**Kick-off: driverless excavator for flood-defence works**

Several national flood-defence agencies can no longer staff night shifts on dyke works, and bank edges are dangerous for drivers. They want a driverless hydraulic crawler excavator of the 50 t class that loads trucks by itself. They buy by open tender, on price and ten years' upkeep. Plan for 100 machines a year at a factory cost of 520,000 euros each.

What the work asks:

- Carry 4.5 t of soil in the bucket, and tip it into trucks with sides 3.5 m high on the same ground.
- Reach at least 11 m at ground level and dig at least 7.5 m deep.
- Swing at 7 rpm or more, travel at 4 km/h or more, and climb a 50 % ramp.
- Press on the ground with no more than 75 kPa, fuelled and with the bucket empty.
- Drive itself through site gates 4.2 m wide. When it swings, the tail must stay within 4.2 m of the swing axis, where the barriers stand.
- Work a 12-hour shift on one filling, at 50 litres an hour.
- Pick up and drop the agencies' own buckets without anyone touching them. These have two 110 mm pins, 548 mm apart, between ears 556 mm apart.

Expect wet clay, silt, dust and pressure washing. A person must still be able to drive it for transport and repair, with roll-over protection tested by the method of ISO 12117-2. Autonomous safety follows ISO 17757. Anyone beside the machine, in the cab or at a distance must be able to stop all motion; a lost radio signal or a failed computer must do the same. The electrical supply is 24 V.

Our trade is heavy plate fabrication with turning and boring. No milling machine here takes a large frame once it is welded, and our presses can't form heavy plate to a double curve.

## Design

**What the reach costs**

I set the arm first, because everything behind it has to balance it. The boom measures 6.9 m between pins, the stick 3.9 m, and the teeth lie 2.1 m from the stick's end. With the stick fully out and the boom lowered, the teeth touch the ground 12.5 m from the swing axis. With the boom 45 degrees down and the stick hanging, they reach 2.70 + 3.90 + 2.10 = 8.7 m deep.

A 2.9 m stick would just do, at 11.6 m and 7.7 m. It would leave 0.2 m of depth for worn teeth and uneven banks, and the machine would stand nearer the soft edge. I take the long stick; the stability it costs stays open, as the check below says.

At full reach with the boom level, payload, bucket and coupler weigh about 7.4 t; taken at the stick's end, they act 10.3 m from the boom's foot. With stick and boom they ask about 1,110 kN m, on estimated masses. Two cylinders of 170 mm bore at 35 MPa push 794 kN each on a 0.97 m lever, which gives 1,540 kN m. One cylinder of equal area would need a 240 mm bore and would have to cut through the boom's bottom plate to reach a pin in its bend, so a pair flanks the boom.

**Standing on a soft bank, passing a gate**

The tracks bear over about 4.36 m. With 900 mm shoes, 51 t gives 51,000 × 9.81 / (2 × 0.9 × 4.36) = 64 kPa. Shoes of 750 mm would give 76 kPa and fail. Shoes of 800 mm pass by only 4 %.

A gauge of 3.3 m would fill the 4.2 m gate and steady the machine sideways, but a machine that steers itself needs room. At 2,890 mm gauge it is 3.79 m wide, with 205 mm free on each side.

On a 50 % ramp, gravity takes 224 kN and rolling resistance, at a tenth of the force square to the ground, 45 kN. Each bought travel reducer delivers 67 kN m after losses. On a 0.40 m sprocket radius, the two pull 335 kN.

When a track stalls in reverse, its idler takes twice the pull of one side, also 335 kN. Two nested springs are reckoned to hold 300 kN as fitted and 351 kN at their stop. The margin is only 5 %, and at the 78.5 GPa shear modulus of hot-coiled bar the stop comes at 338 kN, which leaves 1 %. It isn't shown that the idler yields without striking; the springs must be made stiffer.

**A tail inside the barrier**

A tail at the 4.2 m limit could carry a lighter counterweight, but would brush the barrier. I stop at 3.76 m and make the weight dense. A welded shell with filling needs double-curved heavy plate, which we can't press. One sand-cast steel block with five pockets needs a single pattern for 100 castings a year. Six M36 bolts and two dowels hold it to the tail plate.

**A flat bearing seat without a big mill**

The slewing bearing needs flat seats on two weldments that no mill here can take. Each seat is therefore a separate ring, welded on last while clamped to a flat master ring, and then ground by 0.5 mm.

Two swing drives of 11.2 kN m turn 15-tooth pinions in 120 internal teeth: 2 × 11.2 × 8 = 179 kN m at 8.4 rpm. One drive would put 249 kN on its pinion instead of 124 kN.

**An arm from plate**

At 100 sets a year, and at this price, patterns for large castings in the arm don't pay. Boom and stick are boxes of S355 plate, cut, bent and welded, with bosses of thick tube bored in line afterwards. The boom's sides are 25 mm thick at the rear, 20 mm in front and 50 mm at the fork.

The pin in the boom's bend is the hardest worked. At 38 MPa each overhung end takes 862 kN at 68 mm from the boss. On 130 mm that gives about 270 MPa in bending; on 110 mm, as at the other cylinder pins, it would be about 450 MPa. It is chromed 42CrMo4, bought quenched and tempered, as are the arm's other pivot pins. At the pivots, greased, case-hardened bushes run on them behind dust seals. Shims fill the side play, so the weldments needn't be exact.

The stick cylinder, of 190 mm bore with a 130 mm rod, pushes 992 kN and pulls 528 kN; the bucket's, of 160 mm, pushes 704 kN.

The 10,400 track shoes a year are a different case, and are forged. The bucket's lip, cutters and wear strips are 450 HB plate, and its five teeth are held on by pins, so an agency can renew them on site.

**Buckets that nobody touches**

The coupler hooks the bucket's front pin, swings the rear pin into its seat, and drives two wedges under it. Plain locking pins would need exact alignment and would rattle as they wear; a taper of 8 degrees takes up wear and is too flat for the bucket pin to push it back. The 50 mm lock cylinder pushes 69 kN and has its own check valve and spring. The coupler adds weight at the worst place, the end of the arm.

**Oil and engine**

Two pumps of 389 l/min and a 320 kW diesel are bought. Full flow at 35 MPa would need 454 kW, so the pumps' power control cuts flow above about 21 MPa, once losses and fans have had their share. A larger engine would add cost for moments when force matters more than speed.

The engine lies across the tail on four rubber mounts. A baffle round the coolers keeps hot air from returning, and the air cleaner draws from the cold side.

The fuel tank measures 1.355 × 0.575 × 0.94 m inside, about 730 litres. Between the filler neck's lower end and the supply cock lie 0.805 m of that height, so about 625 litres are usable.

**Eyes, and ways to stop**

A rack on the cab's roof carries eight cameras, a lidar, antennas and a beacon. A second lidar under the front tray watches the ground, and a ninth camera looks back from the counterweight. Inertial sensors on boom, stick and idler link and an encoder on the swing axis tell the computer where the arm is.

Stopping doesn't rely on the computer. Buttons on the house's front, left and right, and in the cab, and a radio stop, lie in series on two channels. The stop board's relays feed the pilot supply valve; without pilot oil every spool centres and the brakes close. A lost heartbeat or radio signal opens the same relays. Boom and stick cylinders have holding valves against a burst hose.

The cab keeps seat, joysticks and pedals, inside a cage of 120 × 60 × 8 mm tube.

**Hoses across moving joints**

Steel lines run along the boom's back, with hose loops at foot, bend and nose. The foot loops are 2.5 m long, and the lowest boom takes 2.1 m of that. Travel hoses run inside the rear legs and then under steel guards, out of the mud.

**Building and servicing it**

The undercarriage gets its rollers, drives, chains and shoes, then the swivel and bearing. The house is fitted out separately with counterweight, engine, valve and tanks, lowered on and bolted. Boom, stick, coupler and bucket follow, then covers, cab and rack. Hinged doors open on batteries, coolers and pumps, a roof hatch on the engine, and a lid in the floor on the swing gear.

**Check against the brief**

- Bucket load of 4.5 t: met for the boom cylinders' force. With the stick fully out and level, the load takes nearly all of the stick cylinder's 528 kN pull, so that case is to be worked out from weighed masses and tested; if it falls short, the cylinder needs a larger bore. At full reach over the side it is about the tipping load, so the load chart must allow less there. No driver reads that chart, so before release the boom cylinders need pressure sensors, from which the controller works out the load and keeps it within 75 % of what would tip the machine at that reach; far out, buckets will be part-filled. How far out a full 4.5 t may go is still to be worked out, and the agencies asked whether that is enough. The heaped volume, about 2.5 m³, is to be tested.
- Truck sides of 3.5 m: met; at its highest, the bucket's whole sweep stays above 7.8 m.
- Reach and depth: met, 12.5 m and 8.7 m.
- Swing: met, 8.4 rpm. Travel: met, as 31 sprocket turns a minute, each of 11.5 links of 0.2159 m, give 4.6 km/h.
- 50 % ramp: met on pull, 335 kN against 269 kN; grip is to be tested.
- Ground pressure: met, 64 kPa.
- Gate and tail: met, 3.79 m wide and 3.76 m radius.
- Shift: met on level ground, but narrowly, with about 625 usable litres against 600. With the nose 3 degrees down, the spare 25 litres lie out of the supply cock's reach, so it must move lower and to the tank's middle.
- The agencies' buckets: met on pin sizes; automatic pick-up is to be tested, and no sensor in the lock yet reports that the wedges are home. The rear pin can also seat while the front one lies under its hook, so before release the coupler needs sensors for both seated pins and the closed wedges, and the controller must keep the bucket on the ground until all of them report.
- Clay, dust and washing: to be tested.
- Driving by hand: met. Roll-over protection and ISO 17757: to be tested.
- Stops: provided in the cab, at a distance, and for a lost signal or failed computer; to be proved on each machine. Both channels end in one pilot supply valve, and if that sticks open no stop is sure to work; a second must go in series with it. Beside the machine only partly met: both outer buttons are at the house's front, so anyone at the tail needs a radio stop in hand. Two more buttons, left and right on the tail and within reach from the ground, must be wired in series with them before release.
- 24 V: met, with two 12 V batteries in series.
- Cost of 520,000 euros: not costed. Plate weldments, the single casting pattern, the bought drives and the engine size serve it.
- Ten years' upkeep: not worked out; wear life and the price of parts and labour must be reckoned before the tender.

Fatigue of the welded arm under digging loads is also to be tested.

The model still lacks the boom cylinders' pressure sensors, the coupler's sensors for pins and wedges, the control that relies on them, the second pilot supply valve, the two stop buttons on the tail, the stiffer recoil springs, and the fuel supply cock's new place.

design.py (build123d, millimetres) builds the pieces and their assembly, and ends with product, the parts list, where each made piece names the folder of its shop programs. Its other words: bodies: what moves as one, the first standing still; joins: how the copies of a body hold; joints: a tree, each at 0 in the pose drawn; stops: copies that meet at the end of a range; loops: pins that close a linkage; couples: gears, screws, belts and cables; springs: their two ends; cables: drawn only; order: each copy with the way it comes from, and how far; show: about six seconds of the product at work; digs: goes into the ground; yearly: how many are made in a year; spec: the ratings, loads, sizes and flows of such a product; drives: what moves each axis; tools: tool points with their payload. Part 1 of 7:

FILE: design.py
"""Driverless 50 t crawler excavator: undercarriage, slewing house, boom, stick, coupler and bucket."""
import math
from collections import defaultdict, namedtuple
from contextlib import contextmanager
from functools import cache

from build123d import *


SLEW = 96  # from the house's axis to the tracks' axis
BOOM_ANGLE, STICK_ANGLE, BUCKET_ANGLE = 48.8, -44, -45  # each link's chord, above level
BOOM_RANGE, STICK_RANGE, BUCKET_RANGE = (-94, 9.5), (-57.1, 63.1), (-140.6, 34.7)  # the cylinders' full strokes

# ---- Fasteners: pitch, clearance hole, hexagon across flats and head height
PITCH = {3: 0.5, 6: 1, 8: 1.25, 10: 1.5, 12: 1.75, 16: 2, 20: 2.5, 24: 3, 36: 4, 48: 5}
CLEAR = {3: 3.2, 6: 6.6, 8: 9, 10: 11, 12: 13.5, 16: 18, 20: 22, 24: 26, 36: 39, 48: 50}
HEXAGON = {8: (13, 5.3), 10: (16, 6.4), 12: (18, 7.5), 16: (24, 10), 20: (30, 12.5), 24: (36, 15), 36: (55, 22.5), 48: (75, 30)}

# ---- Undercarriage: x along the tracks toward the sprockets, y across, z up
GAUGE = 2890
LINK_PITCH, LINKS, LINK_HALF, BUSHING = 215.9, 52, 124.5 / 2, 72
RAIL_Y, RAIL_W = 85, 50
SHOE_W, SHOE_L, SHOE_T, GROUSER_H, GROUSER_PITCH = 900, 212, 16, 32, 88
SHOE_BOLTS = [(x, y) for x in (-GROUSER_PITCH / 2, GROUSER_PITCH / 2) for y in (-RAIL_Y, RAIL_Y)]
SPROCKET_TEETH, SPROCKET_X, SPROCKET_TIP, SPROCKET_T = 23, 2180, 420, 70
WHEEL_R = LINK_PITCH / 2 / math.sin(2 * math.pi / SPROCKET_TEETH)
LOWER_RUN, UPPER_RUN, UPPER_HALF = LINK_HALF + SHOE_T + GROUSER_H, 1020, 1330
WHEEL_Z = LOWER_RUN + WHEEL_R
ROLLER_D, CARRIER_D, ROLLER_W, ROLLER_FLANGE, ROLLER_BORE, AXLE_D = 200, 150, 286, 18, 86, 70
ROLLER_X, CARRIER_X = range(-1560, 1561, 390), (-1100, 0, 1100)
ROLLER_Z, CARRIER_Z = LOWER_RUN + LINK_HALF + ROLLER_D / 2, UPPER_RUN - LINK_HALF - CARRIER_D / 2
FACE_SEAL, SEAL_GAP = (110, 88, 12), 1.5  # housing diameter, bore and housing depth of each half of a floating seal; the gap between the two housings
ROLLER_BUSH_L, BUSH_FLANGE, THRUST_D, END_FLOAT, OIL_HOLE = 70, (108, 6), 84, 0.5, 6
ROLLER_BUSH_BORE = AXLE_D + 0.4  # as turned; it closes when the bush is pressed in
BUSH_SEAT, SEAT_FILLET = ROLLER_W / 2 - FACE_SEAL[2] - BUSH_FLANGE[1], 0.8
PLUG_D, PLUG_PITCH, PLUG_L = 16, 1.5, 10  # as DIN 906
BLOCK_T, BLOCK_H, BLOCK_BOLT_X, BLOCK_FOOT = 50, 128, 90, 35
BLOCK_Y = ROLLER_W / 2 + SEAL_GAP + BLOCK_T / 2
FRAME_HALF, FRAME_L, FRAME_T, SOLE_T = 196, 3420, 20, 30
SOLE_Z, FRAME_TOP = ROLLER_Z + BLOCK_H, CARRIER_Z - BLOCK_H - SOLE_T
IDLER_D, IDLER_RIM_T, IDLER_W, IDLER_GUIDE_D, IDLER_GUIDE_W, IDLER_HUB_D = 646, 30, 220, 710, 100, 150
SLIDE_H, SLIDE_PLAY, GUIDE_BAR, GUIDE_X, HORN_T = 140, 2, (40, 50), (-2330, -1720), 25
HORN_RIB_Z, HORN_RIB_W, BRIDGE_L = (425, 620), 110, 110
YOKE_X, YOKE_T, YOKE_BEAM_T, RECOIL, RECOIL_Z = -1800, 40, 90, 55, 568
YOKE_BOLTS = [(y, z) for y in (-BLOCK_Y, BLOCK_Y) for z in (-40, 40)]
# Two recoil springs of opposite hand, one in the other: 300 kN fitted, 351 kN at the stop; a track that stalls in reverse asks 335
Coil = namedtuple("Coil", "d wire coils free")
SPRING, INNER_SPRING, SPRING_L = Coil(270, 54, 12, 1235), Coil(156, 31, 23, 1275), 920
ADJUSTER_L, ADJUSTER_STUB, ADJUSTER_SPIGOT, GREASE_VALVE, SEAT_T, SEAT_SPIGOT, STOP_TUBE = 210, 90, 60, 160, 50, 130, (90, 54)
TIE_THREAD = 80
GREASE_RAM, SLACKEN = (100, 135), 45  # diameter and length of the adjuster's ram, and how far it goes back when the grease is let out
ADJUSTER_X = YOKE_X + YOKE_T / 2 + YOKE_BEAM_T
SPRING_X, STOP_L, VALVE_HOLE = ADJUSTER_X + ADJUSTER_L, SPRING_L - ADJUSTER_STUB - RECOIL, (ADJUSTER_X + GREASE_VALVE, RECOIL_Z)
SEAT_BOLT_X = SPRING_X + SPRING_L + SEAT_T / 2
MOTOR_DOUBLER_T, GUARD_R, GUARD_T, GUARD_L, GUARD_GAP, LID_T = 60, 285, 25, 210, 36, 8
HAND_HOLE, STEP_X, STEP_Z, STEP_T = 450, (-1050, 1050), 560, 16
MOTOR_PLATE_T, HUB_D, HUB_BOLT_R, SPINDLE_D, SPINDLE_BOLT_R, DRIVE_BOLTS, TRAVEL_RATIO = 40, 510, 285, 380, 232, 16, 70
MOTOR_BOLT_R, MOTOR_FLANGE, MOTOR_SHAFT = 135, 25, 45
BODY_HALF, LEG_X, BODY_T, BODY_TOP = 920, (455, 895), 25, 1000
LEG_END = GAUGE / 2 - FRAME_HALF
BODY_ROOF = [(900, BODY_TOP, 125), (1210, FRAME_TOP + BODY_T, 100), (1500, FRAME_TOP + BODY_T)]  # (y, z, radius), mirrored
BODY_BELLY = [(720, 690, 100), (1070, 440, 125), (LEG_END, 440)]
HOSE_HOLE, HOSE_EXIT = (300, 845, 150), (1140, 570)  # y, z and diameter where the travel hoses enter the rear legs, and where they leave them
HOSE_GUARD_Z, HOSE_GUARD_T = (410, 665), 6

# ---- Swing: module 12 gearing
MODULE, RING_TEETH, PINION_TEETH, SHIFT, BACKLASH, PINION_W, SWING_RATIO = 12, 120, 15, 0.3, 0.8, 110, 19.636
FACING = 0.5  # each bearing seat is welded on last, clamped to a flat master ring, and then ground by this much, as no mill here takes the weldment
DRUM_R, DRUM_T, RING_SEAT_T, UPPER_SEAT_T, RING_Z, RING_H = 757, 30, 40 - FACING, 20 - FACING, 1140 + FACING, 130
INNER_BOLT_R, RACE_R, OUTER_BOLT_R, RING_R, RING_BOLTS = 772, 822, 868, 900, 40
DOWEL_D, DOWEL_L, DOWEL_SLOT = 25, 100, 2  # the front dowel's hole in the ring is a slot, this much longer each way
GEAR_HOLE, GEAR_LID_D = (-730, 160), 240  # x and diameter of the floor's hand hole; teeth and inner screws pass under it as the house turns
PINION_R = MODULE * (RING_TEETH - PINION_TEETH) / 2
SWING_AT, SWING_SPIGOT, SWING_BOLT_R, SWING_BOLTS, SWING_H, PINION_DROP = (0, 90), 260, 188, 12, 400, 190
PINION_D, WASHER_T, DRIVER_T = 211, 12, 20
SPLINE, MOTOR_SPLINE = (12, 100, 88), (8, 44, 38)  # teeth, outer and inner diameter
SWIVEL_D, SWIVEL_BOLT_R, SWIVEL_NECK, SPINDLE_SCREW_R = 210, 135, 110, 80

# ---- House: x to the rear, y to the right, z up
HALF_W, NOSE_X, TAIL_X, TAIL_R, SEAM = 1495, -1700, 3120, 3760, 8
FLOOR_Z, FLOOR_T, FLOOR_R, DECK_Z, DECK_T = 1300, 40, 920, 1500, 10
FLOOR_TOP = FLOOR_Z + FLOOR_T
LUG_T, EYE_W, SIDE_PLAY, SHIM_T, BOOM_RAM_Y = 50, 130, 3, 2.5, 420  # shims, picked to suit each weldment, fill the side play to 0.5
LUG_Y = EYE_W / 2 + SIDE_PLAY + LUG_T / 2
WEB_Y, WEB_TOP = BOOM_RAM_Y - LUG_Y, 1600
WEB_OUT = WEB_Y + LUG_T / 2
WELL_Y = BOOM_RAM_Y + LUG_Y + LUG_T / 2
OUTRIGGER_X, OUTRIGGER_T = (-510, 510, 1310, 2200, 3000), 16
TAIL_PLATE = (700, 2000, 40)  # half width, top, thickness
WEIGHT_BOLTS = [(y, z) for y in (-520, 520) for z in (1580, 1750, 1920)]
WEIGHT_DOWELS, DOWEL_OUT = [(-520, 1420), (520, 1420)], 55
LIFTING_THREADS, LIFTING_DEPTH = [(3390, -520), (3390, 520)], 100  # two M48 for hoist rings, over the centre of mass
WEIGHT_WALL, WEIGHT_RIM, WEIGHT_CORNER = 168, 65, 260
WEIGHT_ROWS = [(1280, 1495, 3755), (1650, 1495, 3755), (2000, 1495, 3735), (2350, 1495, 3700), (2650, 1490, 3645), (2880, 1465, 3575), (3120, 1410, 3470)]  # z, half width, rearmost x
WEIGHT_TOP, WEIGHT_SEAM, WEIGHT_SWEEP, DRAFT = 3100, 2530, 17, 1.5
WEIGHT_POCKETS = [(-1400, -557), (-483, -195), (-130, 130), (195, 483), (557, 1400)]
POCKET_Z, POCKET_R = (FLOOR_Z + WEIGHT_RIM, WEIGHT_TOP - WEIGHT_RIM), 12
TAIL_LAMP, REAR_CAMERA_X = (3595, 900, 1560), 3390
SKIN, WALL_T, POST, POST_WALL, TAPPED_WALL = 3, 4, 60, 5, 8
POST_Y = HALF_W - SKIN - POST / 2
HOOD_X, HOOD_TOP, RAIL_TOP = 1315, 3080, 2600
HOOD_END = TAIL_X - SEAM
POST_X = (220, 1312, HOOD_END - POST / 2)
DUCT = (1000, 1420, 70)  # y, z and diameter of the harness holes under the decks
HOOD_SIDE = [(1420, HOOD_TOP, 60), (HALF_W, 2750, 200), (HALF_W, 2556)]
HOOD_NOSE = [(1130, 2645), (1195, 2910, 300), (1265, HOOD_TOP, 40), (HOOD_X, HOOD_TOP)]
NOSE_HALF = 1370
HOOD_SCREWS = [((POST_X[1] + POST_X[2]) / 2 + k * 390, RAIL_TOP - POST / 2) for k in range(-2, 3)]
HATCH, BOW_Y = (1700, 2700), 720
HATCH_LAP, HATCH_HINGE_Y, HATCH_HINGE_D, HATCH_SWING = 60, 610, 40, 90
DOOR_Z = (DECK_Z + 6, 2550)
COOLER_DOOR_X, FRONT_DOOR_X = (1325, 3090), (210, 1298)
LOUVRES = [(1610, 1710), (1420, 1940), (1420, 2170), (1420, 2400)]  # front end and height of each slot
LOUVRE_END, LOUVRE_H, HOOD_VENT = 2990, 115, (2655, 60)
BLADE, DOOR_RIB_X, DOOR_RIB_Z, DOOR_RIB, SHORT_RIB_L = (110, 30), (1530, 3030), 2485, (30, 5), 780  # a louvre's depth and slope, and the ribs
COVER_LINE = [(205, 2475), (730, 2475, 60), (870, 2640, 60), (HOOD_X - 3, 2640)]
COVER_RAILS, BAY_X, BAY_Y = [(270, 2475), (1283, 2640)], 238, -610
COVER_SCREW_Y = (-1300, -1000, -700)
LATCH_Z, LATCH_CUT, LATCH_REACH, LATCH_THROW, LATCH_DEPTH = 1600, (120, 100), 100, 20, 28
LATCH_SCREWS, KEEPER_T, INSIDE_LEVER = [(0, -63), (0, 63)], 12, (-22, -10)
HINGE_Z, HINGE_D, HINGE_GAP, DOOR_SWING = (1720, 2300), 20, 7.2, 180
BUFFER, BUFFER_HOLE = (1090, 2530), 20
HANDRAIL_D, HANDRAIL_WALL, HANDRAIL_R, HANDRAIL_TOP, HANDRAIL_Y, RAIL_BAR_T = 30, 5, 50, 3180, 1440, 20
HANDRAIL_X, RIGHT_RAIL_X, HOOD_RAIL_X, HOOD_RAIL_Y, KNEE_RAIL_Z = (365, 1160), -820, (1350, 1830), -1300, 2730
TANK_Y, TANK_TOP, TANK_T, TANK_R, TANK_RIM, SKID_T = (910, HALF_W), 2475, 5, 60, 7.5, 25  # right side
OIL_TANK_T, OIL_TANK_R = 8, 75  # its flat walls bear the breather's pressure, which comes and goes with each stroke
FUEL_X, OIL_X, LOCKER_X, LOCKER_TOP, SIDE_COVER_X = (-1050, 330), (345, 900), (-1660, -1065), 1980, (910, 1319)
SKID_INSET, SKID_Y, COVER_LUG_L, COVER_LUG_Y, UREA_NECK = 80, (980, 1330), 60, (985, 1410), 80
CLEAN_OUT, CLEAN_OUT_T, GASKET_T, TANK_BAFFLE_X = (360, 280), 20, 3, 615
ENGINE_X, ENGINE_FOOT_X, PAD_T, MOUNT_T, CRANK_H, SHELF_H = 2300, 400, 30, 25, 400, 800
ENGINE_FOOT_T, MOUNT_HOLE, SLEEVE_D, PAD_INSET, FLYWHEEL_FOOT_Y = 30, 54, 38, 70, 620
ENGINE_Z = WEB_TOP + PAD_T + MOUNT_T
FLYWHEEL_Y, SAE1_PILOT, SAE1_BOLT_R = 700, 511.2, 265.1  # SAE J617 No. 1 flywheel housing
SILENCER_Y, SILENCER_FEET, STACK_X, STACK_D, STACK_Z = 900, (400, 480), 2790, 100, 2880
STACK_PATH = [(0, 0), (0, 250, 150), (150, 400)]
# Units on the decks and floor: x, y, and the pitches of their four M10 screws
BATTERIES = [(575, -1290, 540, 180), (575, -1030, 540, 180)]
FUSE_BOX, CONTROLLER, AIR_CLEANER = (1070, -1300, 280, 140), (1070, -1100, 280, 70), (1010, -805, 420, 170)
COOLER, UREA_TANK, VALVE, PILOT_FEET = (2220, -1130, 1300, 460), (1100, 1180, 310, 380), (1100, 0, 380, 460), (240, 140)
COOLER_HALF, COOLER_H, COOLER_FACE, SNORKEL = 720, 1250, COOLER[1] - 170, (-1368, 2200, 112)  # the last: y, z and diameter of the intake's hole
FOOT_T = 10
# From the middle of each sensor and lamp to one of its two screws
CAMERA_EARS, ROUND_EARS, POD_EARS, SENSOR_EARS, LAMP_EARS, REFLECTOR_EARS, EAR_T = (0, 40), (75, 0), (0, 95), (0, 45), (0, 65), (107, 0), 6

# ---- Cab and roof rack
CAB_Y, CAB_FLOOR_T = (-1485, -575), 10
CAB_LINE = [(-1690, DOOR_Z[0]), (-1680, 2150, 600), (-1570, 3055, 220), (-380, 3165, 1500), (10, 3150, 220), (170, 2560, 600), (180, DOOR_Z[0])]
CAB_MID, CAB_W = sum(CAB_Y) / 2, CAB_Y[1] - CAB_Y[0] - 2 * SKIN
CAB_FLOOR = DECK_Z + MOUNT_T + CAB_FLOOR_T
CAB_MOUNTS = [(-1500, -1340), (-1500, -720), (-20, -1340), (-20, -720)]
CAB_DOOR_X, PILLAR_X, DOORWAY_X, DOOR_WAIST, DOOR_SEAL = -570, -550, -1050, 2160, 10
CAGE_W, CAGE_WALL, SILL_X = 120, 8, (-1654, 144)  # the roll-over cage is of 120 x 60 tube, wide across the cab
CAB_DOOR = [(-1620, 1520, 40), (CAB_DOOR_X, 1520, 30), (CAB_DOOR_X, 3060, 40), (-1510, 2980, 220), (-1610, 2150, 600)]
DOORWAY = [(-1600, 1540, 40), (-590, 1540, 30), (-590, 3040, 40), (-1492, 2962, 200), (-1590, 2150, 600)]
UPPER_LIGHT = [(-1500, 2200, 40), (-630, 2200, 30), (-630, 2990, 50), (-1370, 2940, 260)]
LOWER_LIGHT = [(-1440, 1560, 170), (-630, 1580, 40), (-630, 2120, 30), (-1440, 2100, 40)]
QUARTER_LIGHT = [(-490, 1600, 20), (0, 2590, 150), (-160, 3040, 70), (-490, 3040, 40)]
QUARTER_PANEL = [(-285, DOOR_Z[0]), (178, DOOR_Z[0]), (168, 2480, 10), (-170, 1940, 500)]
CAB_LATCH = (-1520, 1950)
GRAB_D, GRAB_Y, GRAB_Z, GRAB_OUT, MIRROR, MIRROR_STUD = 25, -1440, (1640, 2820), 75, (-1735, 2640), 22
RACK_X, RACK_Z, RACK_HALF, RACK_TUBE, TRAY_T = (-1820, -30), 3200, 340, 40, 8
RACK_BOSS_X, TRAY_X = (-1250, -215), (-1690, -160)
CAMERAS = [(-75, -400, 60), (-75, 400, -60), (-100, -150, 0), (-100, 150, 0)]  # x, y and heading on each tray
TRAY_SEATS, HARNESS_HOLE = [(40, -250), (40, 0), (40, 250)], (-640, -680, 60)
ROOF_HOLE, REFRIGERANT_HOLE, GROUND_LIDAR, RADIO_STOP = (-680, -750), (-1100, 1620), (-65, 0), (-300, -1380, 120, 60)
WIPER_SEAT, WIPER_DROP, WIPER_ARM, WIPER_SWEEP = (60, 0), 100, 700, 25
SEAT, COMPUTER, STOP_BOX, PEDALS, AIR_UNIT = (-750, CAB_MID, 640, 300), (-110, -1170, 240, 200), (-110, -900, 200, 90), (-1430, CAB_MID, 160, 330), (-1300, -705, 260, 100)
BOARD, BOARD_HOLES, BOARD_Z, BOARD_PLUGS = (110, 80, 1.6), (100, 70), 20, (-30, 0, 30)
PLUG_ROW, PLUG_PEG_D, PLUG_PEG = 30, 1.45, (-1.5, 3.4)  # shrouded JST VH headers, and the peg of each from its first pin

# ---- Front: (forward, up) from the swing axis; on each link (along its chord, toward its back)
BOOM_FOOT, BOOM_RAM_FOOT = (150, 2200), (790, 1470)
BOOM_L, STICK_L = 6900, 3900
BIG_PIN, PIN, PIN_PLAY, SEAL_W, COLLAR_T, COLLAR_FLAT = 130, 110, 0.3, 10, 50, 75
BUSH = {BIG_PIN: (155, 140), PIN: (130, 110)}  # seat and length
PRESS, WELD_FIT = 0.08, 0.35  # on the diameter
CROSS_T, LIFTING_EYE, GREASE_WAY, GREASE_TUBE, SQUEEZE = 30, (160, 100, 40), 8, (13, 70), 1.8
BOOM_HALF, BOOM_LIP, BOOM_FLANGE_T, BOOM_SIDE_T = 275, 12, 20, (25, 20)
BOOM_BACK_KNEE, BOOM_BELLY_KNEE = (2465, 1722, 2730), (2768, 750, 3620)
BOOM_BACK_END, BOOM_BELLY_END = (6500, 392), (6500, -50)
BOOM_FOOT_R, BOOM_NOSE_R, BOOM_BUTT, FLANGE_BUTT, FORK_START = 165, 200, 3900, 4500, 6150
BOOM_RAM_PIN, STICK_RAM_FOOT = (2717, 1116), (3800, 1505)
FOOT_NIPPLE, LUG_RIB_X, LUG_RIB_H = 140, (3690, 4170), 500
BIG_BOSS_D, BOSS_D, DOUBLER_D = 250, 200, 460
BEND_BOLT, SPOT_FACE = (38, 322), (45, 115)  # the bend pin's cross bolt: turn and place, on the neutral axis of the cylinders' thrust; its seats: diameter and height
FOOT_BOSS_L, RAM_BOSS_L = 2 * (WEB_Y - LUG_T / 2 - SIDE_PLAY), 2 * (BOOM_RAM_Y - EYE_W / 2 - SIDE_PLAY)
FORK_Y = BOOM_HALF - LUG_T / 2
BOSS_L = 2 * (BOOM_HALF - LUG_T - SIDE_PLAY)
SHORT_BOSS_L = BOSS_L / 2 - EYE_W / 2 - SIDE_PLAY
LINE_D, LINE_WALL, LINE_H, LINE_Y, LINE_PITCH, CLAMP_T = 42, 5, 100, 200, 70, 30
CLAMPS_REAR, CLAMPS_FRONT, CLIP_X = (450, 1200), (4300, 5200, 6100), ((250, 700, 1120), (4600, 5400, 6250))
BOOM_LAMP, BOOM_SENSOR, STICK_SENSOR, LINK_SENSOR = (3400, 930), (3670, 1140), (2850, 130), (390, 0)
STICK_HALF, STICK_T, STICK_LIP, HEEL_T, HEEL_X, STICK_CLIPS = 205, 16, 8, 25, 250, ((1250, 510), (2600, 230))
STICK_LOOPS = [(260, 200), (440, -340), (890, -320)], [(260, 200), (480, -220), (930, -200)]  # the slack of the left and right harness
STICK_CLIP_X, TOP_CLIP_X, TOP_LANE, BOOM_SIDE_CLIP, TWIN = (1480, 2450), (2900, 3600), 165, (3280, 1355), 5.5  # TWIN: from a clip's middle to each of its two lines
STICK_BACK = [(-112, 78), (-480, 280, 150), (-80, 590, 300), (1080, 660, 600), (3825, 90)]
STICK_BELLY = [(95, -100), (3845, -100)]
HORN_PIN, BUCKET_RAM_FOOT, IDLER_PIVOT, HORN_PEAK = (-942, 383), (830, 820), (3420, 40), (100, 680, 200)
IDLER_LINK_L, POWER_LINK_L, POWER_PLATE_Y, POWER_PLATE_T = 780, 700, 176, 40
LINK_PIN, FRONT_EAR, REAR_EAR = (-140, 540), (313, 209), (178, 740)
# The coupler's lock: x from the bucket's front pin to its rear pin, y away from the bucket
JAW_DEPTH, JAW_TIP, WEDGE_BED, BED_X, KEEPER_X = 195, -90, -125, (60, 445), (100, 440)
WEDGE_X, WEDGE_H, WEDGE_W, WEDGE_TAPER, WEDGE_TRAVEL, WEDGE_PLAY, WEDGE_BRIDGE_X = (200, 600), 80, 130, 8, 130, 1, (425, 465)
LOCK_X, LOCK_W, LOCK_H, LOCK_BORE, LOCK_ROD, LOCK_PORT_X, LOCK_HOSE_HOLE = (65, 290), 120, 90, 50, 35, 213, 60
EAR_Y = BOOM_HALF + SIDE_PLAY + LUG_T / 2
BUCKET_W, SHELL_T, BUCKET_SIDE_T, WEAR_T = 1900, 16, 20, 16
BUCKET_LINE = [(1790, 600), (1480, 1205, 900), (850, 1710, 380), (410, 750, 150), (610, 400)]
BUCKET_INSIDE = BUCKET_W - 2 * BUCKET_SIDE_T
LIP_L, LIP_T, TEETH, TOOTH_PITCH, ADAPTER_W, TOOTH_PIN = 300, 60, 5, 430, 110, 20
LIP_BEVEL, SLING_HOLE = 80, (1130, 590, 50)
NOSE = (390, 525, 52, 18)  # the adapter's nose: root, end, and its half height at each
TOOTH_TIP, TOOTH_PIN_X, TOOTH_HOLE = 670, 435, 24

# ---- Cylinders
Ram = namedtuple("Ram", "bore rod stroke closed tube head cap cushion port hose")
BOOM_RAM = Ram(170, 120, 1524, 2107, 210, 258, 80, 30, 25, 36)
STICK_RAM = Ram(190, 130, 1758, 2570, 232, 280, 130, 90, 32, 44)
BUCKET_RAM = Ram(160, 110, 1356, 1992, 196, 248, 100, 60, 25, 36)
EYE_R, BIG_EYE_R, NECK, GLAND_T, GLAND_SCREWS, PISTON_L, ROD_SOCKET, PISTON_WEB, SCREW_WELL = 105, 120, 125, 40, 10, 85, 25, 45, 78
ROD_ROOT, ROOT_FACE, CAP_SPIGOT = 60, 2, 10  # the 45 degree weld grooves: the rod's goes down to this diameter, the barrel's through the whole wall
LEAD_IN, RUNNING_GAP = (3, 8), 0.6  # rise and length of the tapers that take the seals; on the diameter, between metal faces that the guide rings keep apart
GALLERY, GALLERY_HOLES = (-46, 48, 8), (4, 16, -61)  # middle, width and depth of the oil way round the gland; number, diameter and place of its holes
CUSHION_WALL, CUSHION_PLAY, POCKET_D, POCKET_FLOOR = 8, 0.25, 110, 44
PORT_WALL, CAP_PORT, PORT_DEPTH, ELBOW_H, ELBOW_L, HOLDING_VALVE_H, EYE_NIPPLE = 2, 31, 38, 45, 75, 125, Rot(0, 0, -70)
FLANGE_BOLTS = {25: (57.2, 27.8, 12), 32: (66.7, 31.8, 14)}  # SAE J518 code 62 flanges of 1 and 1 1/4 in: pitches and thread
STRAP, BAND_X = (19, 0.75), 850
OIL_MPA, LIFT_MPA, PUMP_FLOW = 35, 38, 389


# ======================================================================== Plane geometry
CUT = Mode.SUBTRACT
SIDES = (-1, 1)


def polar(r, angle, centre=(0, 0)):
    return centre[0] + r * math.cos(math.radians(angle)), centre[1] + r * math.sin(math.radians(angle))


def heading(a, b):
    return math.degrees(math.atan2(b[1] - a[1], b[0] - a[0]))


def carried(point, origin, angle):
    """A link's point in the plane that carries the link."""
    return polar(math.hypot(*point), angle + heading((0, 0), point), origin)


def between(a, b, x=None, y=None):
    """The point of the line through a and b that has this x or y."""
    f = (x - a[0]) / (b[0] - a[0]) if y is None else (y - a[1]) / (b[1] - a[1])
    return a[0] + f * (b[0] - a[0]), a[1] + f * (b[1] - a[1])


def touch(point, centre, r, side):
    """Where a tangent from the point meets the circle."""
    return polar(r, heading(centre, point) + side * math.degrees(math.acos(r / math.dist(point[:2], centre))), centre)


def elbow(a, ra, b, rb):
    """The joint of two bars, ra from a and rb from b, on the left of a to b."""
    d = math.dist(a, b)
    return polar(ra, heading(a, b) + math.degrees(math.acos((d * d + ra * ra - rb * rb) / (2 * d * ra))), a)


def circle_of(r, count, centre=(0, 0)):
    return [polar(r, (k + 0.5) * 360 / count, centre) for k in range(count)]


def four(x, y, pitch_x, pitch_y):
    return [(x + i * pitch_x / 2, y + j * pitch_y / 2) for i in SIDES for j in SIDES]


def ear_holes(ear, centre=(0, 0), turn=0):
    return [carried(ear, centre, turn + half) for half in (0, 180)]


def mirrored(half):
    return [(-c[0], *c[1:]) for c in half[::-1]] + list(half)


def route(corners, closed=False):
    """Lines and arcs through corners (x, y) or (x, y, radius)."""
    points, stops, edges = [Vector(*c[:2]) for c in corners], [], []
    for k, (corner, p) in enumerate(zip(corners, points)):
        if len(corner) == 2:
            stops.append((p,))
            continue
        a, b, r = (points[k - 1] - p).normalized(), (points[(k + 1) % len(points)] - p).normalized(), corner[2]
        half = math.acos(a.dot(b)) / 2
        stops.append((p + a * (r / math.tan(half)), p + (a + b).normalized() * (r / math.sin(half) - r), p + b * (r / math.tan(half))))
    for k, stop in enumerate(stops):
        if len(stop) == 3:
            edges.append(Edge.make_three_point_arc(*stop))
        if closed or k + 1 < len(stops):
            edges.append(Edge.make_line(stop[-1], stops[(k + 1) % len(stops)][0]))
    return Wire(edges)


def face_up(wire):
    face = Face(wire)
    return face if face.normal_at().Z > 0 else -face


def outline(*corners):
    return face_up(route(corners, closed=True))


def beside(corners, t):
    """The same open route, t to its left."""
    ways, moved = [heading(a, b) for a, b in zip(corners, corners[1:])], []
    for corner, before, after in zip(corners, ways[:1] + ways, ways + ways[-1:]):
        turn = (after - before + 180) % 360 - 180
        point = polar(t / math.cos(math.radians(turn / 2)), before + turn / 2 + 90, corner)
        moved.append((*point, corner[2] - (t if turn > 0 else -t)) if len(corner) == 3 else point)
    return moved


def strip(corners, t):
    """The section of a folded sheet that lies on the left of the route."""
    return outline(*corners, *beside(corners, t)[::-1])


def belt(*circles):
    """The outline that a belt takes anticlockwise round circles (x, y, radius) and points (x, y)."""
    circles, runs, edges = [(*c, 0)[:3] for c in circles], [], []
    for a, b in zip(circles, circles[1:] + circles[:1]):
        out = heading(a, b) - math.degrees(math.acos((a[2] - b[2]) / math.dist(a[:2], b[:2])))
        runs.append((polar(a[2], out, a), polar(b[2], out, b), out))
    for circle, before, after in zip(circles, runs[-1:] + runs, runs):
        if circle[2]:
            edges.append(Edge.make_three_point_arc(before[1], polar(circle[2], before[2] + (after[2] - before[2]) % 360 / 2, circle), after[0]))
        edges.append(Edge.make_line(*after[:2]))
    return face_up(Wire(edges))


def window(x0, x1, y0, y1, r=0):
    return outline(*[(x, y, r) if r else (x, y) for x, y in ((x0, y0), (x1, y0), (x1, y1), (x0, y1))])


def disc(d, centre=(0, 0)):
    return Face(Wire.make_circle(d / 2, Plane(origin=centre)))


def gear(teeth, root, tip, thickness):
    """Involute teeth of 20 degrees, so thick on the pitch circle; one lies on +x."""
    pitch, alpha = MODULE * teeth / 2, math.radians(20)
    base, edges = pitch * math.cos(alpha), []

    def half(r):
        a = math.acos(min(base / r, 1))
        return math.degrees(thickness / 2 / pitch + math.tan(alpha) - alpha - math.tan(a) + a)

    start = max(root, base)
    flanks = [(start, pitch), (pitch, tip)] if root < base else [(start, tip)]
    for k in range(teeth):
        middle = k * 360 / teeth
        for s in SIDES:
            edges += [Edge.make_three_point_arc(*[polar(r, middle + s * half(r)) for r in (a, (2 * a + b) / 3, b)]) for a, b in flanks]
        edges.append(Edge.make_three_point_arc(*[polar(tip, middle + s * half(tip)) for s in (-1, 0, 1)]))
        edges.append(Edge.make_three_point_arc(*[polar(r, middle + a) for r, a in ((start, half(start)), (root, 180 / teeth), (start, 360 / teeth - half(start)))]))
    return face_up(Wire(edges))


@cache
def track_layout():
    """The idler's x at which the chain closes, and the chain's pins, anticlockwise from the lower run."""
    def pins(idler_x):
        rear, front = (SPROCKET_X, WHEEL_Z), (idler_x, WHEEL_Z)
        leave = heading(rear, touch((UPPER_HALF, UPPER_RUN), rear, WHEEL_R, -1))
        meet = heading(front, touch((-UPPER_HALF, UPPER_RUN), front, WHEEL_R, 1))
        path = [(0, LOWER_RUN), *[polar(WHEEL_R, -90 + (leave + 90) * k / 200, rear) for k in range(201)], (UPPER_HALF, UPPER_RUN), (-UPPER_HALF, UPPER_RUN),
                *[polar(WHEEL_R, meet + (270 - meet) * k / 200, front) for k in range(201)], (SPROCKET_X, LOWER_RUN)]
        found = path[:1]
        for a, b in zip(path, path[1:]):
            while math.dist(found[-1], b) > LINK_PITCH:
                along, off = carried((found[-1][0] - a[0], found[-1][1] - a[1]), (0, 0), -heading(a, b))
                found.append(polar(along + math.sqrt(LINK_PITCH ** 2 - off ** 2), heading(a, b), a))
        return found

    idler_x = -SPROCKET_X
    for _ in range(8):
        idler_x -= pins(idler_x)[LINKS][0] / 2
    return idler_x, pins(idler_x)[:LINKS]


def link_places():
    """The middle of each chain link, with y toward the rollers."""
    pins = track_layout()[1]
    return [Pos((a[0] + b[0]) / 2, (a[1] + b[1]) / 2) * Rot(0, 0, heading(a, b)) for a, b in zip(pins, pins[1:] + pins[:1])]


def shoe_places():
    return [at * Pos(0, -LINK_HALF) * Rot(90, 0, 0) for at in link_places()]


# ======================================================================== Features, used inside BuildPart
def plate(face, t, mode=Mode.ADD):
    """Extrudes the face to thickness t about its own plane."""
    extrude(Pos(face.normal_at() * (-t / 2)) * face, amount=t, mode=mode)


def pierce(*faces, depth=8000):
    extrude([Pos(f.normal_at() * (-depth / 2)) * f for f in faces], amount=depth, mode=CUT)


def holes(d, points, plane=Plane.XY, depth=8000):
    pierce(*[plane * disc(d, p) for p in points], depth=depth)


def turned(*profile, at=Location(), mode=Mode.ADD):
    """Revolves the closed profile of (diameter, z) about z; a third number rounds that corner."""
    revolve(at * (Plane.XZ * outline(*[(d / 2, *rest) for d, *rest in profile])), Axis.Z.located(at), mode=mode)


def block(x0, x1, y0, y1, z0, z1, r=0, mode=Mode.ADD):
    """A box between these faces, its edges rounded by r."""
    box = Solid.make_box(abs(x1 - x0), abs(y1 - y0), abs(z1 - z0), Plane(origin=(min(x0, x1), min(y0, y1), min(z0, z1))))
    add(box.fillet(r, box.edges()) if r else box, mode=mode)


def peg(d, a, b, mode=Mode.ADD):
    way = Vector(b) - Vector(a)
    add(Solid.make_cylinder(d / 2, way.length, Plane(origin=a, z_dir=way)), mode=mode)


def drilled(d, depth, places):
    """Blind holes with the drill's point, each running down its place's z."""
    for at in places:
        turned((0, 1), (d, 1), (d, -depth), (0, -depth - 0.3 * d), at=at, mode=CUT)


def tapped(d, depth, places):
    """Blind threads; the tap drill goes three pitches further."""
    core, bottom = d - PITCH[d], -depth - 3 * PITCH[d]
    for at in places:
        turned((0, 1), (d, 1), (d, -depth), (core, -depth), (core, bottom), (0, bottom - 0.3 * core), at=at, mode=CUT)


def foot(unit, margin=15):
    """The base plate of a bought unit, with its four screw holes."""
    x, y = unit[2] / 2 + margin, unit[3] / 2 + margin
    extrude(window(-x, x, -y, y, 10), amount=FOOT_T)
    holes(CLEAR[10], four(0, 0, *unit[2:]))


def on(points, z=0):
    return [Pos(x, y, z) for x, y in points]


def flank(y, x=0, z=0):
    """Stands a plate that is drawn in (x, z) at this y."""
    return Pos(x, y, z) * Rot(90, 0, 0)


def across(x, y=0, z=0):
    """Stands a plate that is drawn in (y, z) at this x; its z runs along x."""
    return Pos(x, y, z) * Plane.YZ.location


def axle(x, y, z, side=1):
    """Lays a piece's z along +y or -y."""
    return Pos(x, y, z) * Rot(-90 * side, 0, 0)


FLIP = Rot(180, 0, 0)


def ends(half):
    """Both ends of a boss, each with z pointing out of it."""
    return [FLIP * Pos(0, 0, half), Pos(0, 0, half)]


# ======================================================================== Shapes that several pieces share
def cut_plate(face, t, *bores):
    """A plate of one outline, with holes given as (diameter, centres)."""
    with BuildPart() as piece:
        plate(face, t)
        for d, centres in bores:
            holes(d, centres)
    return piece.part


def tube(outer, inner, length):
    with BuildPart() as piece:
        Cylinder(outer / 2, length)
        Hole(inner / 2)
    return piece.part


def box_section(side, wall, wide=0):
    a, b = (wide or side) / 2, side / 2
    return Face(window(-a, a, -b, b, 2 * wall).outer_wire(), [window(wall - a, a - wall, wall - b, b - wall, wall).outer_wire()])


def box_tube(side, length, d=0, stations=(), far_d=0, wall=POST_WALL):
    """Square tube from z = 0, with holes at (x, z) in its +y wall, and smaller ones opposite."""
    with BuildPart() as piece:
        extrude(box_section(side, wall), amount=length, dir=(0, 0, 1))
        for x, z in stations:
            peg(d, (x, 0, z), (x, side, z), CUT)
            if far_d:
                peg(far_d, (x, 0, z), (x, -side, z), CUT)
    return piece.part


def bent(corners, section):
    path = route(corners)
    with BuildPart() as piece:
        sweep(Plane(origin=corners[0], x_dir=(0, 0, 1), z_dir=polar(1, heading(*corners[:2]))) * section, path)
    return piece.part


def pipe(d, wall):
    return Face(Wire.make_circle(d / 2), [Wire.make_circle(d / 2 - wall)])


def hex_bolt(d, length):
    flats, high = HEXAGON[d]
    with BuildPart() as bolt:
        with BuildSketch():
            RegularPolygon(flats / 2, 6, major_radius=False, rotation=30)
        extrude(amount=high)
        peg(d, (0, 0, 0), (0, 0, -length))
    return bolt.part


def cap_screw(d, length):
    with BuildPart() as screw:
        head = max(1.5 * d, 5.5)
        turned((0, d), (head, d), (head, 0), (d, 0), (d, -length), (0, -length))
        with BuildSketch(Plane.XY.offset(d)):
            RegularPolygon(0.41 * d, 6, major_radius=False)
        extrude(amount=-0.55 * d, mode=CUT)
    return screw.part


def lock_nut(d, high):
    flats = HEXAGON[d][0]
    with BuildPart() as piece:
        with BuildSketch():
            RegularPolygon(flats / 2, 6, major_radius=False)
            Circle(d / 2, mode=CUT)
        extrude(amount=high)
        turned((d, high), (0.94 * flats, high), (0.94 * flats, high + 0.2 * d), (0.8 * flats, high + 0.3 * d), (d, high + 0.3 * d))
    return piece.part


# ======================================================================== Undercarriage
def make_carbody_roof():
    with BuildPart() as roof:
        plate(Plane.YZ * strip(mirrored(BODY_ROOF), -BODY_T), 2 * BODY_HALF)
        gap = LEG_X[0] - BODY_T
        pierce(*[window(-gap, gap, s * 810, s * GAUGE, 40) for s in SIDES])
        holes(SWIVEL_D, [(0, 0)])
        holes(16, circle_of(SWIVEL_BOLT_R, 4))
    return roof.part


def make_carbody_belly():
    with BuildPart() as belly:
        plate(Plane.YZ * strip(mirrored(BODY_BELLY), BODY_T), 2 * BODY_HALF)
        gap = LEG_X[0] - BODY_T
        pierce(*[window(-gap, gap, s * 630, s * GAUGE, 40) for s in SIDES])
        holes(HAND_HOLE, [(0, 0)])
        holes(10, SWIVEL_LID_SCREWS)
    return belly.part


SWIVEL_LID_SCREWS, GUARD_SCREWS = circle_of(HAND_HOLE / 2 + 30, 4), circle_of(GUARD_R + GUARD_T / 2, 4)


def make_swivel_lid():
    return cut_plate(disc(HAND_HOLE + 110), LID_T, (CLEAR[10], SWIVEL_LID_SCREWS))


def leg_wall(*bores):
    top = beside(mirrored(BODY_ROOF), -BODY_T)[1:-1]
    face = outline((-LEG_END, FRAME_TOP), *top, (LEG_END, FRAME_TOP), *beside(mirrored(BODY_BELLY), BODY_T)[::-1])
    return cut_plate(face, BODY_T, *bores)


def make_leg_wall():
    return leg_wall()


def make_rear_leg_wall():
    return leg_wall((HOSE_HOLE[2], mirrored([HOSE_HOLE[:2]])))


def make_tail_leg_wall():
    return leg_wall((HOSE_HOLE[2], mirrored([HOSE_EXIT])))


HOSE_GUARD_X = (BODY_HALF, SPROCKET_X - GUARD_R - GUARD_T)


def make_hose_guard():
    """A channel over the travel hoses, from the leg to the motor's guard."""
    (low, high), deep, r = HOSE_GUARD_Z, GUARD_L - 20, 3 * HOSE_GUARD_T
    return cut_plate(strip(mirrored([((high - low) / 2, deep, r), ((high - low) / 2, 0)]), -HOSE_GUARD_T), HOSE_GUARD_X[1] - HOSE_GUARD_X[0])


def make_carbody_side():
    half = LEG_X[0] - BODY_T / 2
    return cut_plate(window(-half, half, BODY_BELLY[0][1] + BODY_T, BODY_TOP - BODY_T), BODY_T)


DRUM_H = RING_Z - RING_SEAT_T - BODY_TOP


def make_bearing_drum():
    with BuildPart() as drum:
        turned((2 * DRUM_R, 0), (2 * (DRUM_R + DRUM_T), 0), (2 * (DRUM_R + DRUM_T), DRUM_H), (2 * DRUM_R, DRUM_H))
    return drum.part


RING_SEAT, UPPER_SEAT = (2 * RACE_R - 10, 2 * DRUM_R - 60), (2 * RING_R + 10, 2 * RACE_R)  # outer and inner diameter


def make_ring_seat():
    return cut_plate(disc(RING_SEAT[0]), RING_SEAT_T, (RING_SEAT[1], [(0, 0)]), (24, circle_of(INNER_BOLT_R, RING_BOLTS)))


def make_track_frame():
    with BuildPart() as frame:
        plate(strip(mirrored([(FRAME_HALF, FRAME_TOP, 4 * FRAME_T), (FRAME_HALF, SOLE_Z + SOLE_T)]), -FRAME_T), FRAME_L)
        holes(70, [VALVE_HOLE[::-1]], Plane.YZ)  # to the adjuster's grease valve
    return frame.part


def block_bolts(x):
    return four(x, 0, 2 * BLOCK_BOLT_X, 2 * BLOCK_Y)


def make_frame_sole():
    return cut_plate(window(-FRAME_L / 2, FRAME_L / 2, -FRAME_HALF, FRAME_HALF), SOLE_T, (20, [(SEAT_BOLT_X, 0), *[p for x in ROLLER_X for p in block_bolts(x)]]))


def make_carrier_pad():
    return cut_plate(window(-125, 125, -FRAME_HALF - 5, FRAME_HALF + 5, 20), SOLE_T, (20, block_bolts(0)))


def make_frame_end():
    return cut_plate(window(-FRAME_HALF, FRAME_HALF, SOLE_Z, FRAME_TOP), SOLE_T)


def make_motor_plate():
    root = FRAME_L / 2 + SOLE_T - SPROCKET_X
    face = belt((0, 0, 320), (root, FRAME_TOP - WHEEL_Z), (root, SOLE_Z - WHEEL_Z))
    return cut_plate(face, MOTOR_PLATE_T, (SPINDLE_D, [(0, 0)]), (CLEAR[24], circle_of(SPINDLE_BOLT_R, DRIVE_BOLTS)))


def make_motor_doubler():
    """Laps motor plate and track frame, and takes the chain's offset pull."""
    root = FRAME_L / 2 + SOLE_T - SPROCKET_X
    face = belt((0, 0, 320), (root, FRAME_TOP - WHEEL_Z), (root - 450, 130), (root - 450, SOLE_Z + 10 - WHEEL_Z))
    return cut_plate(face, MOTOR_DOUBLER_T, (2 * SPINDLE_BOLT_R + 60, [(0, 0)]))


def arc_plate(r, t, width, start, wrap):
    revolve(Rot(0, 0, start) * (Plane.XZ * window(r, r + t, -width / 2, width / 2)), Axis.Z, wrap)


def make_motor_guard():
    """A hoop round the travel motor, open at the front for its hoses."""
    with BuildPart() as guard:
        arc_plate(GUARD_R, GUARD_T, GUARD_L, 180 + GUARD_GAP / 2, 360 - GUARD_GAP)
        tapped(10, 16, on(GUARD_SCREWS, GUARD_L / 2))
    return guard.part


def make_motor_lid():
    return cut_plate(disc(2 * (GUARD_R + GUARD_T) + 12), LID_T, (CLEAR[10], GUARD_SCREWS))


def make_track_step():
    return cut_plate(outline(*mirrored([(180, 230, 60), (180, 0), (130, 0), (130, 180, 20)])), STEP_T)


def make_idler_horn():
    root, tip = -FRAME_L / 2, GUIDE_X[0] - 20
    face = outline((tip, 370, 40), (-1900, 330, 200), (-1400, SOLE_Z + 5, 40), (-1400, 635, 40), (root + 20, FRAME_TOP, 40), (root - BRIDGE_L - 30, FRAME_TOP, 200), (tip, 650, 40))
    return cut_plate(face, HORN_T, (70, [VALVE_HOLE]))


def make_horn_rib():
    """Two outside each horn make a channel of it, against the idler's side load in a turn."""
    root = -FRAME_L / 2
    return cut_plate(outline((GUIDE_X[0] + 30, 0), (-1440, 0), (-1440, 30), (root + 110, HORN_RIB_W, 100), (root - 110, HORN_RIB_W, 100), (GUIDE_X[0] + 30, 30)), HORN_T)


def make_horn_bridge():
    """Ties the two horns together behind the idler."""
    return cut_plate(window(-BRIDGE_L, 0, -FRAME_HALF, FRAME_HALF), FRAME_T)


def make_guide_bar():
    return cut_plate(window(*GUIDE_X, -GUIDE_BAR[1] / 2, GUIDE_BAR[1] / 2), GUIDE_BAR[0])


def make_track_guard():
    return cut_plate(outline(*mirrored([(480, 170, 40), (660, SOLE_Z - 60, 40), (660, SOLE_Z + SOLE_T - 5)])), FRAME_T)


def make_spring_abutment():
    half, low, high = FRAME_HALF - FRAME_T, SOLE_Z + SOLE_T - RECOIL_Z, FRAME_TOP - FRAME_T - RECOIL_Z
    return cut_plate(outline(*mirrored([(half, high, 70), (half, low)])), SEAT_T, (SEAT_SPIGOT, [(0, 0)]))


def seal_housing():
    """Profile points of one end of a roller's bore, from the outside in."""
    d, half = FACE_SEAL[0], ROLLER_W / 2
    return [(d + 2, half), (d, half - 1), (d, BUSH_SEAT, SEAT_FILLET), (ROLLER_BORE + 2, BUSH_SEAT), (ROLLER_BORE, BUSH_SEAT - 1)]


def seal_recess():
    """The housing of the standing half of a floating seal, round the thrust face on an axle holder's -z side."""
    (d, _, depth), face = FACE_SEAL, -BLOCK_T / 2
    turned((THRUST_D, face), (d + 2, face), (d, face + 1), (d, face + depth), (THRUST_D, face + depth), mode=CUT)


def roller_shell(tread):
    """A single tread for both of the chain's rails, with a guide flange at each end."""
    half, rim, rail = ROLLER_W / 2, tread + 2 * ROLLER_FLANGE, RAIL_Y + RAIL_W / 2 + 3
    end = [(tread, rail), (rim, rail + 4), (rim, half - 3), (rim - 6, half), *seal_housing()]
    with BuildPart() as shell:
        turned(*end, *[(d, -z, *r) for d, z, *r in end[::-1]])
    return shell.part


def make_track_roller():
    return roller_shell(ROLLER_D)


def make_carrier_roller():
    return roller_shell(CARRIER_D)


def make_roller_bush():
    """Its flange backs the floating seal, and its neck takes the thrust inside the seal, in oil."""
    seat, bore, (d, t), neck = ROLLER_BORE + PRESS, ROLLER_BUSH_BORE, BUSH_FLANGE, ROLLER_W / 2 + SEAL_GAP - END_FLOAT - BUSH_SEAT
    with BuildPart() as bush:
        turned((bore + 1, neck), (THRUST_D, neck), (THRUST_D, t), (d, t), (d, 0), (seat, 0), (seat, 2 - ROLLER_BUSH_L), (seat - 2, -ROLLER_BUSH_L), (bore, -ROLLER_BUSH_L), (bore, neck - 0.5))
    return bush.part


def plain_pin(d, length, cross_holes=(), lead_in=3):
    with BuildPart() as pin:
        Cylinder(d / 2, length)
        chamfer(pin.edges().filter_by(GeomType.CIRCLE), lead_in)
        if cross_holes:
            holes(CLEAR[20], [(0, z) for z in cross_holes], Plane.XZ)
    return pin.part


def make_roller_axle():
    """The room between the bushes is filled with oil through one end."""
    half = BLOCK_Y + BLOCK_T / 2
    with BuildPart() as shaft:
        add(plain_pin(AXLE_D + PRESS, 2 * half))
        drilled(PLUG_D - PLUG_PITCH, half - 40, [Pos(0, 0, half)])
        peg(PLUG_D, (0, 0, half), (0, 0, half - 18), CUT)
        peg(OIL_HOLE, (0, 0, 50), (AXLE_D, 0, 50), CUT)
    return shaft.part


def make_oil_plug():
    """Its taper thread is drawn plain."""
    with BuildPart() as plug:
        peg(PLUG_D, (0, 0, 0), (0, 0, -PLUG_L))
        with BuildSketch():
            RegularPolygon(4, 6, major_radius=False)
        extrude(amount=-PLUG_L / 2, mode=CUT)
    return plug.part


def make_roller_seal():
    """Half of a floating seal, with its lapped face on z = 0. The iron ring and the rubber toric that grips the housing and springs it are drawn as one."""
    d, bore, back = *FACE_SEAL[:2], -FACE_SEAL[2] - SEAL_GAP / 2
    with BuildPart() as seal:
        turned((bore, -1), (d - 12, 0), (d - 4, 0), (d - 4, -2.5), (d - 9, -3.5), (d, -6), (d, -10), (d - 5, back), (bore, back))
    return seal.part


def axle_collar_blank():
    toe, waist = BLOCK_BOLT_X + 26, 64
    with BuildPart() as collar:
        plate(outline(*mirrored([(waist, -waist, 55), (waist, BLOCK_H - BLOCK_FOOT, 5), (toe, BLOCK_H - BLOCK_FOOT, 5), (toe, BLOCK_H)])), BLOCK_T)
        holes(AXLE_D, [(0, 0)])
        holes(CLEAR[20], mirrored([(BLOCK_BOLT_X, 0)]), Plane.XZ)
    return collar.part


def make_axle_collar():
    with BuildPart() as collar:
        add(axle_collar_blank())
        seal_recess()
    return collar.part


def make_idler_rim():
    """Its seam stays open until it is drawn tight round the discs."""
    return tube(IDLER_D, IDLER_D - 2 * IDLER_RIM_T, IDLER_W)


def make_idler_guide():
    """Half of the ring. The two are clamped on the rim, and the welds in their gaps take up its girth."""
    with BuildPart() as guide:
        plate(disc(IDLER_GUIDE_D), IDLER_GUIDE_W)
        holes(IDLER_D, [(0, 0)])
        split(bisect_by=Plane.YZ.offset(4))
    return guide.part


def make_idler_disc():
    return cut_plate(disc(IDLER_D - 2 * IDLER_RIM_T - WELD_FIT), FRAME_T, (IDLER_HUB_D + WELD_FIT, [(0, 0)]), (30, circle_of(190, 2)))


def make_idler_hub():
    end = [(IDLER_HUB_D, ROLLER_W / 2 - 1), (IDLER_HUB_D - 2, ROLLER_W / 2), *seal_housing()]
    with BuildPart() as hub:
        turned(*end, *[(d, -z, *r) for d, z, *r in end[::-1]])
    return hub.part


def idler_slide_blank():
    end = YOKE_X - YOKE_T / 2 - track_layout()[0]
    with BuildPart() as slide:
        plate(outline((-100, -SLIDE_H / 2, 20), (end, -SLIDE_H / 2), (end, SLIDE_H / 2), (-100, SLIDE_H / 2, 20)), BLOCK_T)
        holes(AXLE_D, [(0, 0)])
        tapped(16, 35, [across(end, z) for _, z in YOKE_BOLTS[:2]])
    return slide.part


def make_idler_slide():
    with BuildPart() as slide:
        add(idler_slide_blank())
        seal_recess()
    return slide.part


def make_idler_yoke():
    half, rise = BLOCK_Y + BLOCK_T / 2, RECOIL_Z - WHEEL_Z
    return cut_plate(outline(*mirrored([(80, rise + 80, 20), (135, SLIDE_H / 2), (half, SLIDE_H / 2), (half, -SLIDE_H / 2)])), YOKE_T, (CLEAR[16], YOKE_BOLTS))


def make_yoke_beam():
    """Carries the spring's force out to the two slides."""
    rise = RECOIL_Z - WHEEL_Z
    return cut_plate(outline(*mirrored([(75, rise + 70, 20), (148, 35, 20), (148, 10 - SLIDE_H / 2, 20)])), YOKE_BEAM_T, (ADJUSTER_SPIGOT, [(0, rise)]))


def make_track_adjuster():
    """The grease cylinder, with the spring's flange and the tie bolt's thread."""
    bore, floor, end = GREASE_RAM[0] + 0.1, GREASE_RAM[1] + SLACKEN, ADJUSTER_L + ADJUSTER_STUB
    with BuildPart() as adjuster:
        turned((0, floor), (bore, floor), (bore, SLACKEN + 2), (140, SLACKEN + 2), (140, ADJUSTER_L - 35), (SPRING.d, ADJUSTER_L - 35),
               (SPRING.d, ADJUSTER_L), (STOP_TUBE[0], ADJUSTER_L), (STOP_TUBE[0], end), (48, end), (48, end - TIE_THREAD), (0, end - TIE_THREAD))
        peg(22, (60, 0, GREASE_VALVE), (125, 0, GREASE_VALVE))
    return adjuster.part


def make_adjuster_ram():
    """Grease pumped in behind it pushes the yoke out until the chain is taut; it has 40 mm in hand for wear."""
    d, length = GREASE_RAM
    with BuildPart() as ram:
        turned((0, 2 - YOKE_T), (ADJUSTER_SPIGOT + PRESS, 2 - YOKE_T), (ADJUSTER_SPIGOT + PRESS, 0), (d, 0), (d, length), (0, length))
    return ram.part


def coil_spring(coil):
    with BuildPart() as spring:
        extrude(pipe(coil.d, coil.wire), amount=SPRING_L, dir=(0, 0, 1))
    return spring.part


def make_recoil_spring():
    return coil_spring(SPRING)


def make_inner_recoil_spring():
    return coil_spring(INNER_SPRING)


def make_recoil_stop():
    return tube(*STOP_TUBE, STOP_L)

def make_spring_seat():
    spigot = SEAT_SPIGOT - 0.4
    with BuildPart() as seat:
        turned((CLEAR[48], 0), (SPRING.d, 0), (SPRING.d, SEAT_T), (spigot, SEAT_T), (spigot, 2 * SEAT_T - 2), (spigot - 2, 2 * SEAT_T), (CLEAR[48], 2 * SEAT_T))
    return seat.part


def make_sprocket():
    """Hunting teeth: the chain's bushings take every second seat."""
    seat, flare, corners = BUSHING / 2 + 0.05, 25, []
    apex = WHEEL_R - seat / math.sin(math.radians(flare))
    side = (SPROCKET_TIP - 3 - apex) / math.cos(math.radians(flare))
    for k in range(SPROCKET_TEETH):
        angle = k * 360 / SPROCKET_TEETH
        root = polar(apex, angle)
        corners += [(*polar(side, angle - flare, root), 6), (*root, seat), (*polar(side, angle + flare, root), 6)]
    return cut_plate(outline(*corners), SPROCKET_T, (HUB_D, [(0, 0)]), (CLEAR[24], circle_of(HUB_BOLT_R, DRIVE_BOLTS)))


def make_track_chain():
    outer = RAIL_Y + RAIL_W / 2
    with BuildPart() as link:
        plate(outline(*mirrored([(88, LINK_HALF), (88, 0), (68, -LINK_HALF)])), RAIL_W)
        pierce(window(-57, -12, -22, 20), window(12, 57, -22, 20))
        holes(24, mirrored([(GROUSER_PITCH / 2, 0)]), Plane.XZ.offset(LINK_HALF), depth=2 * LINK_HALF)
    with BuildPart() as joint:
        half = [(BUSHING, outer - RAIL_W + 4), (98, outer - RAIL_W + 4), (98, outer - 4), (46, outer - 4), (46, outer + 1), (0, outer + 1)]
        turned(*half, *[(d, -z) for d, z in half[::-1]])
    with BuildPart() as chain:
        add([at * Pos(0, 0, s * RAIL_Y) * link.part for at in link_places() for s in SIDES] + [at * joint.part for at in on(track_layout()[1])])
    return chain.part


def shoe_forging():
    top, grousers = SHOE_T + GROUSER_H, []
    for x in (GROUSER_PITCH, 0, -GROUSER_PITCH):
        grousers += [(x + 14, SHOE_T, 4), (x + 9, top), (x - 9, top), (x - 14, SHOE_T, 4)]
    with BuildPart() as shoe:
        plate(Plane.XZ * outline((-SHOE_L / 2, 0), (SHOE_L / 2, 0), *grousers[1:-1]), SHOE_W + 2)
        plate(Plane.YZ * outline(*mirrored([(SHOE_W / 2 - 12, 2 * top), (SHOE_W / 2 + 6, -top)])), 2 * SHOE_L, Mode.INTERSECT)
    return shoe.part


def make_track_shoe():
    with BuildPart() as shoe:
        add(shoe_forging())
        holes(CLEAR[24], SHOE_BOLTS)
    return shoe.part
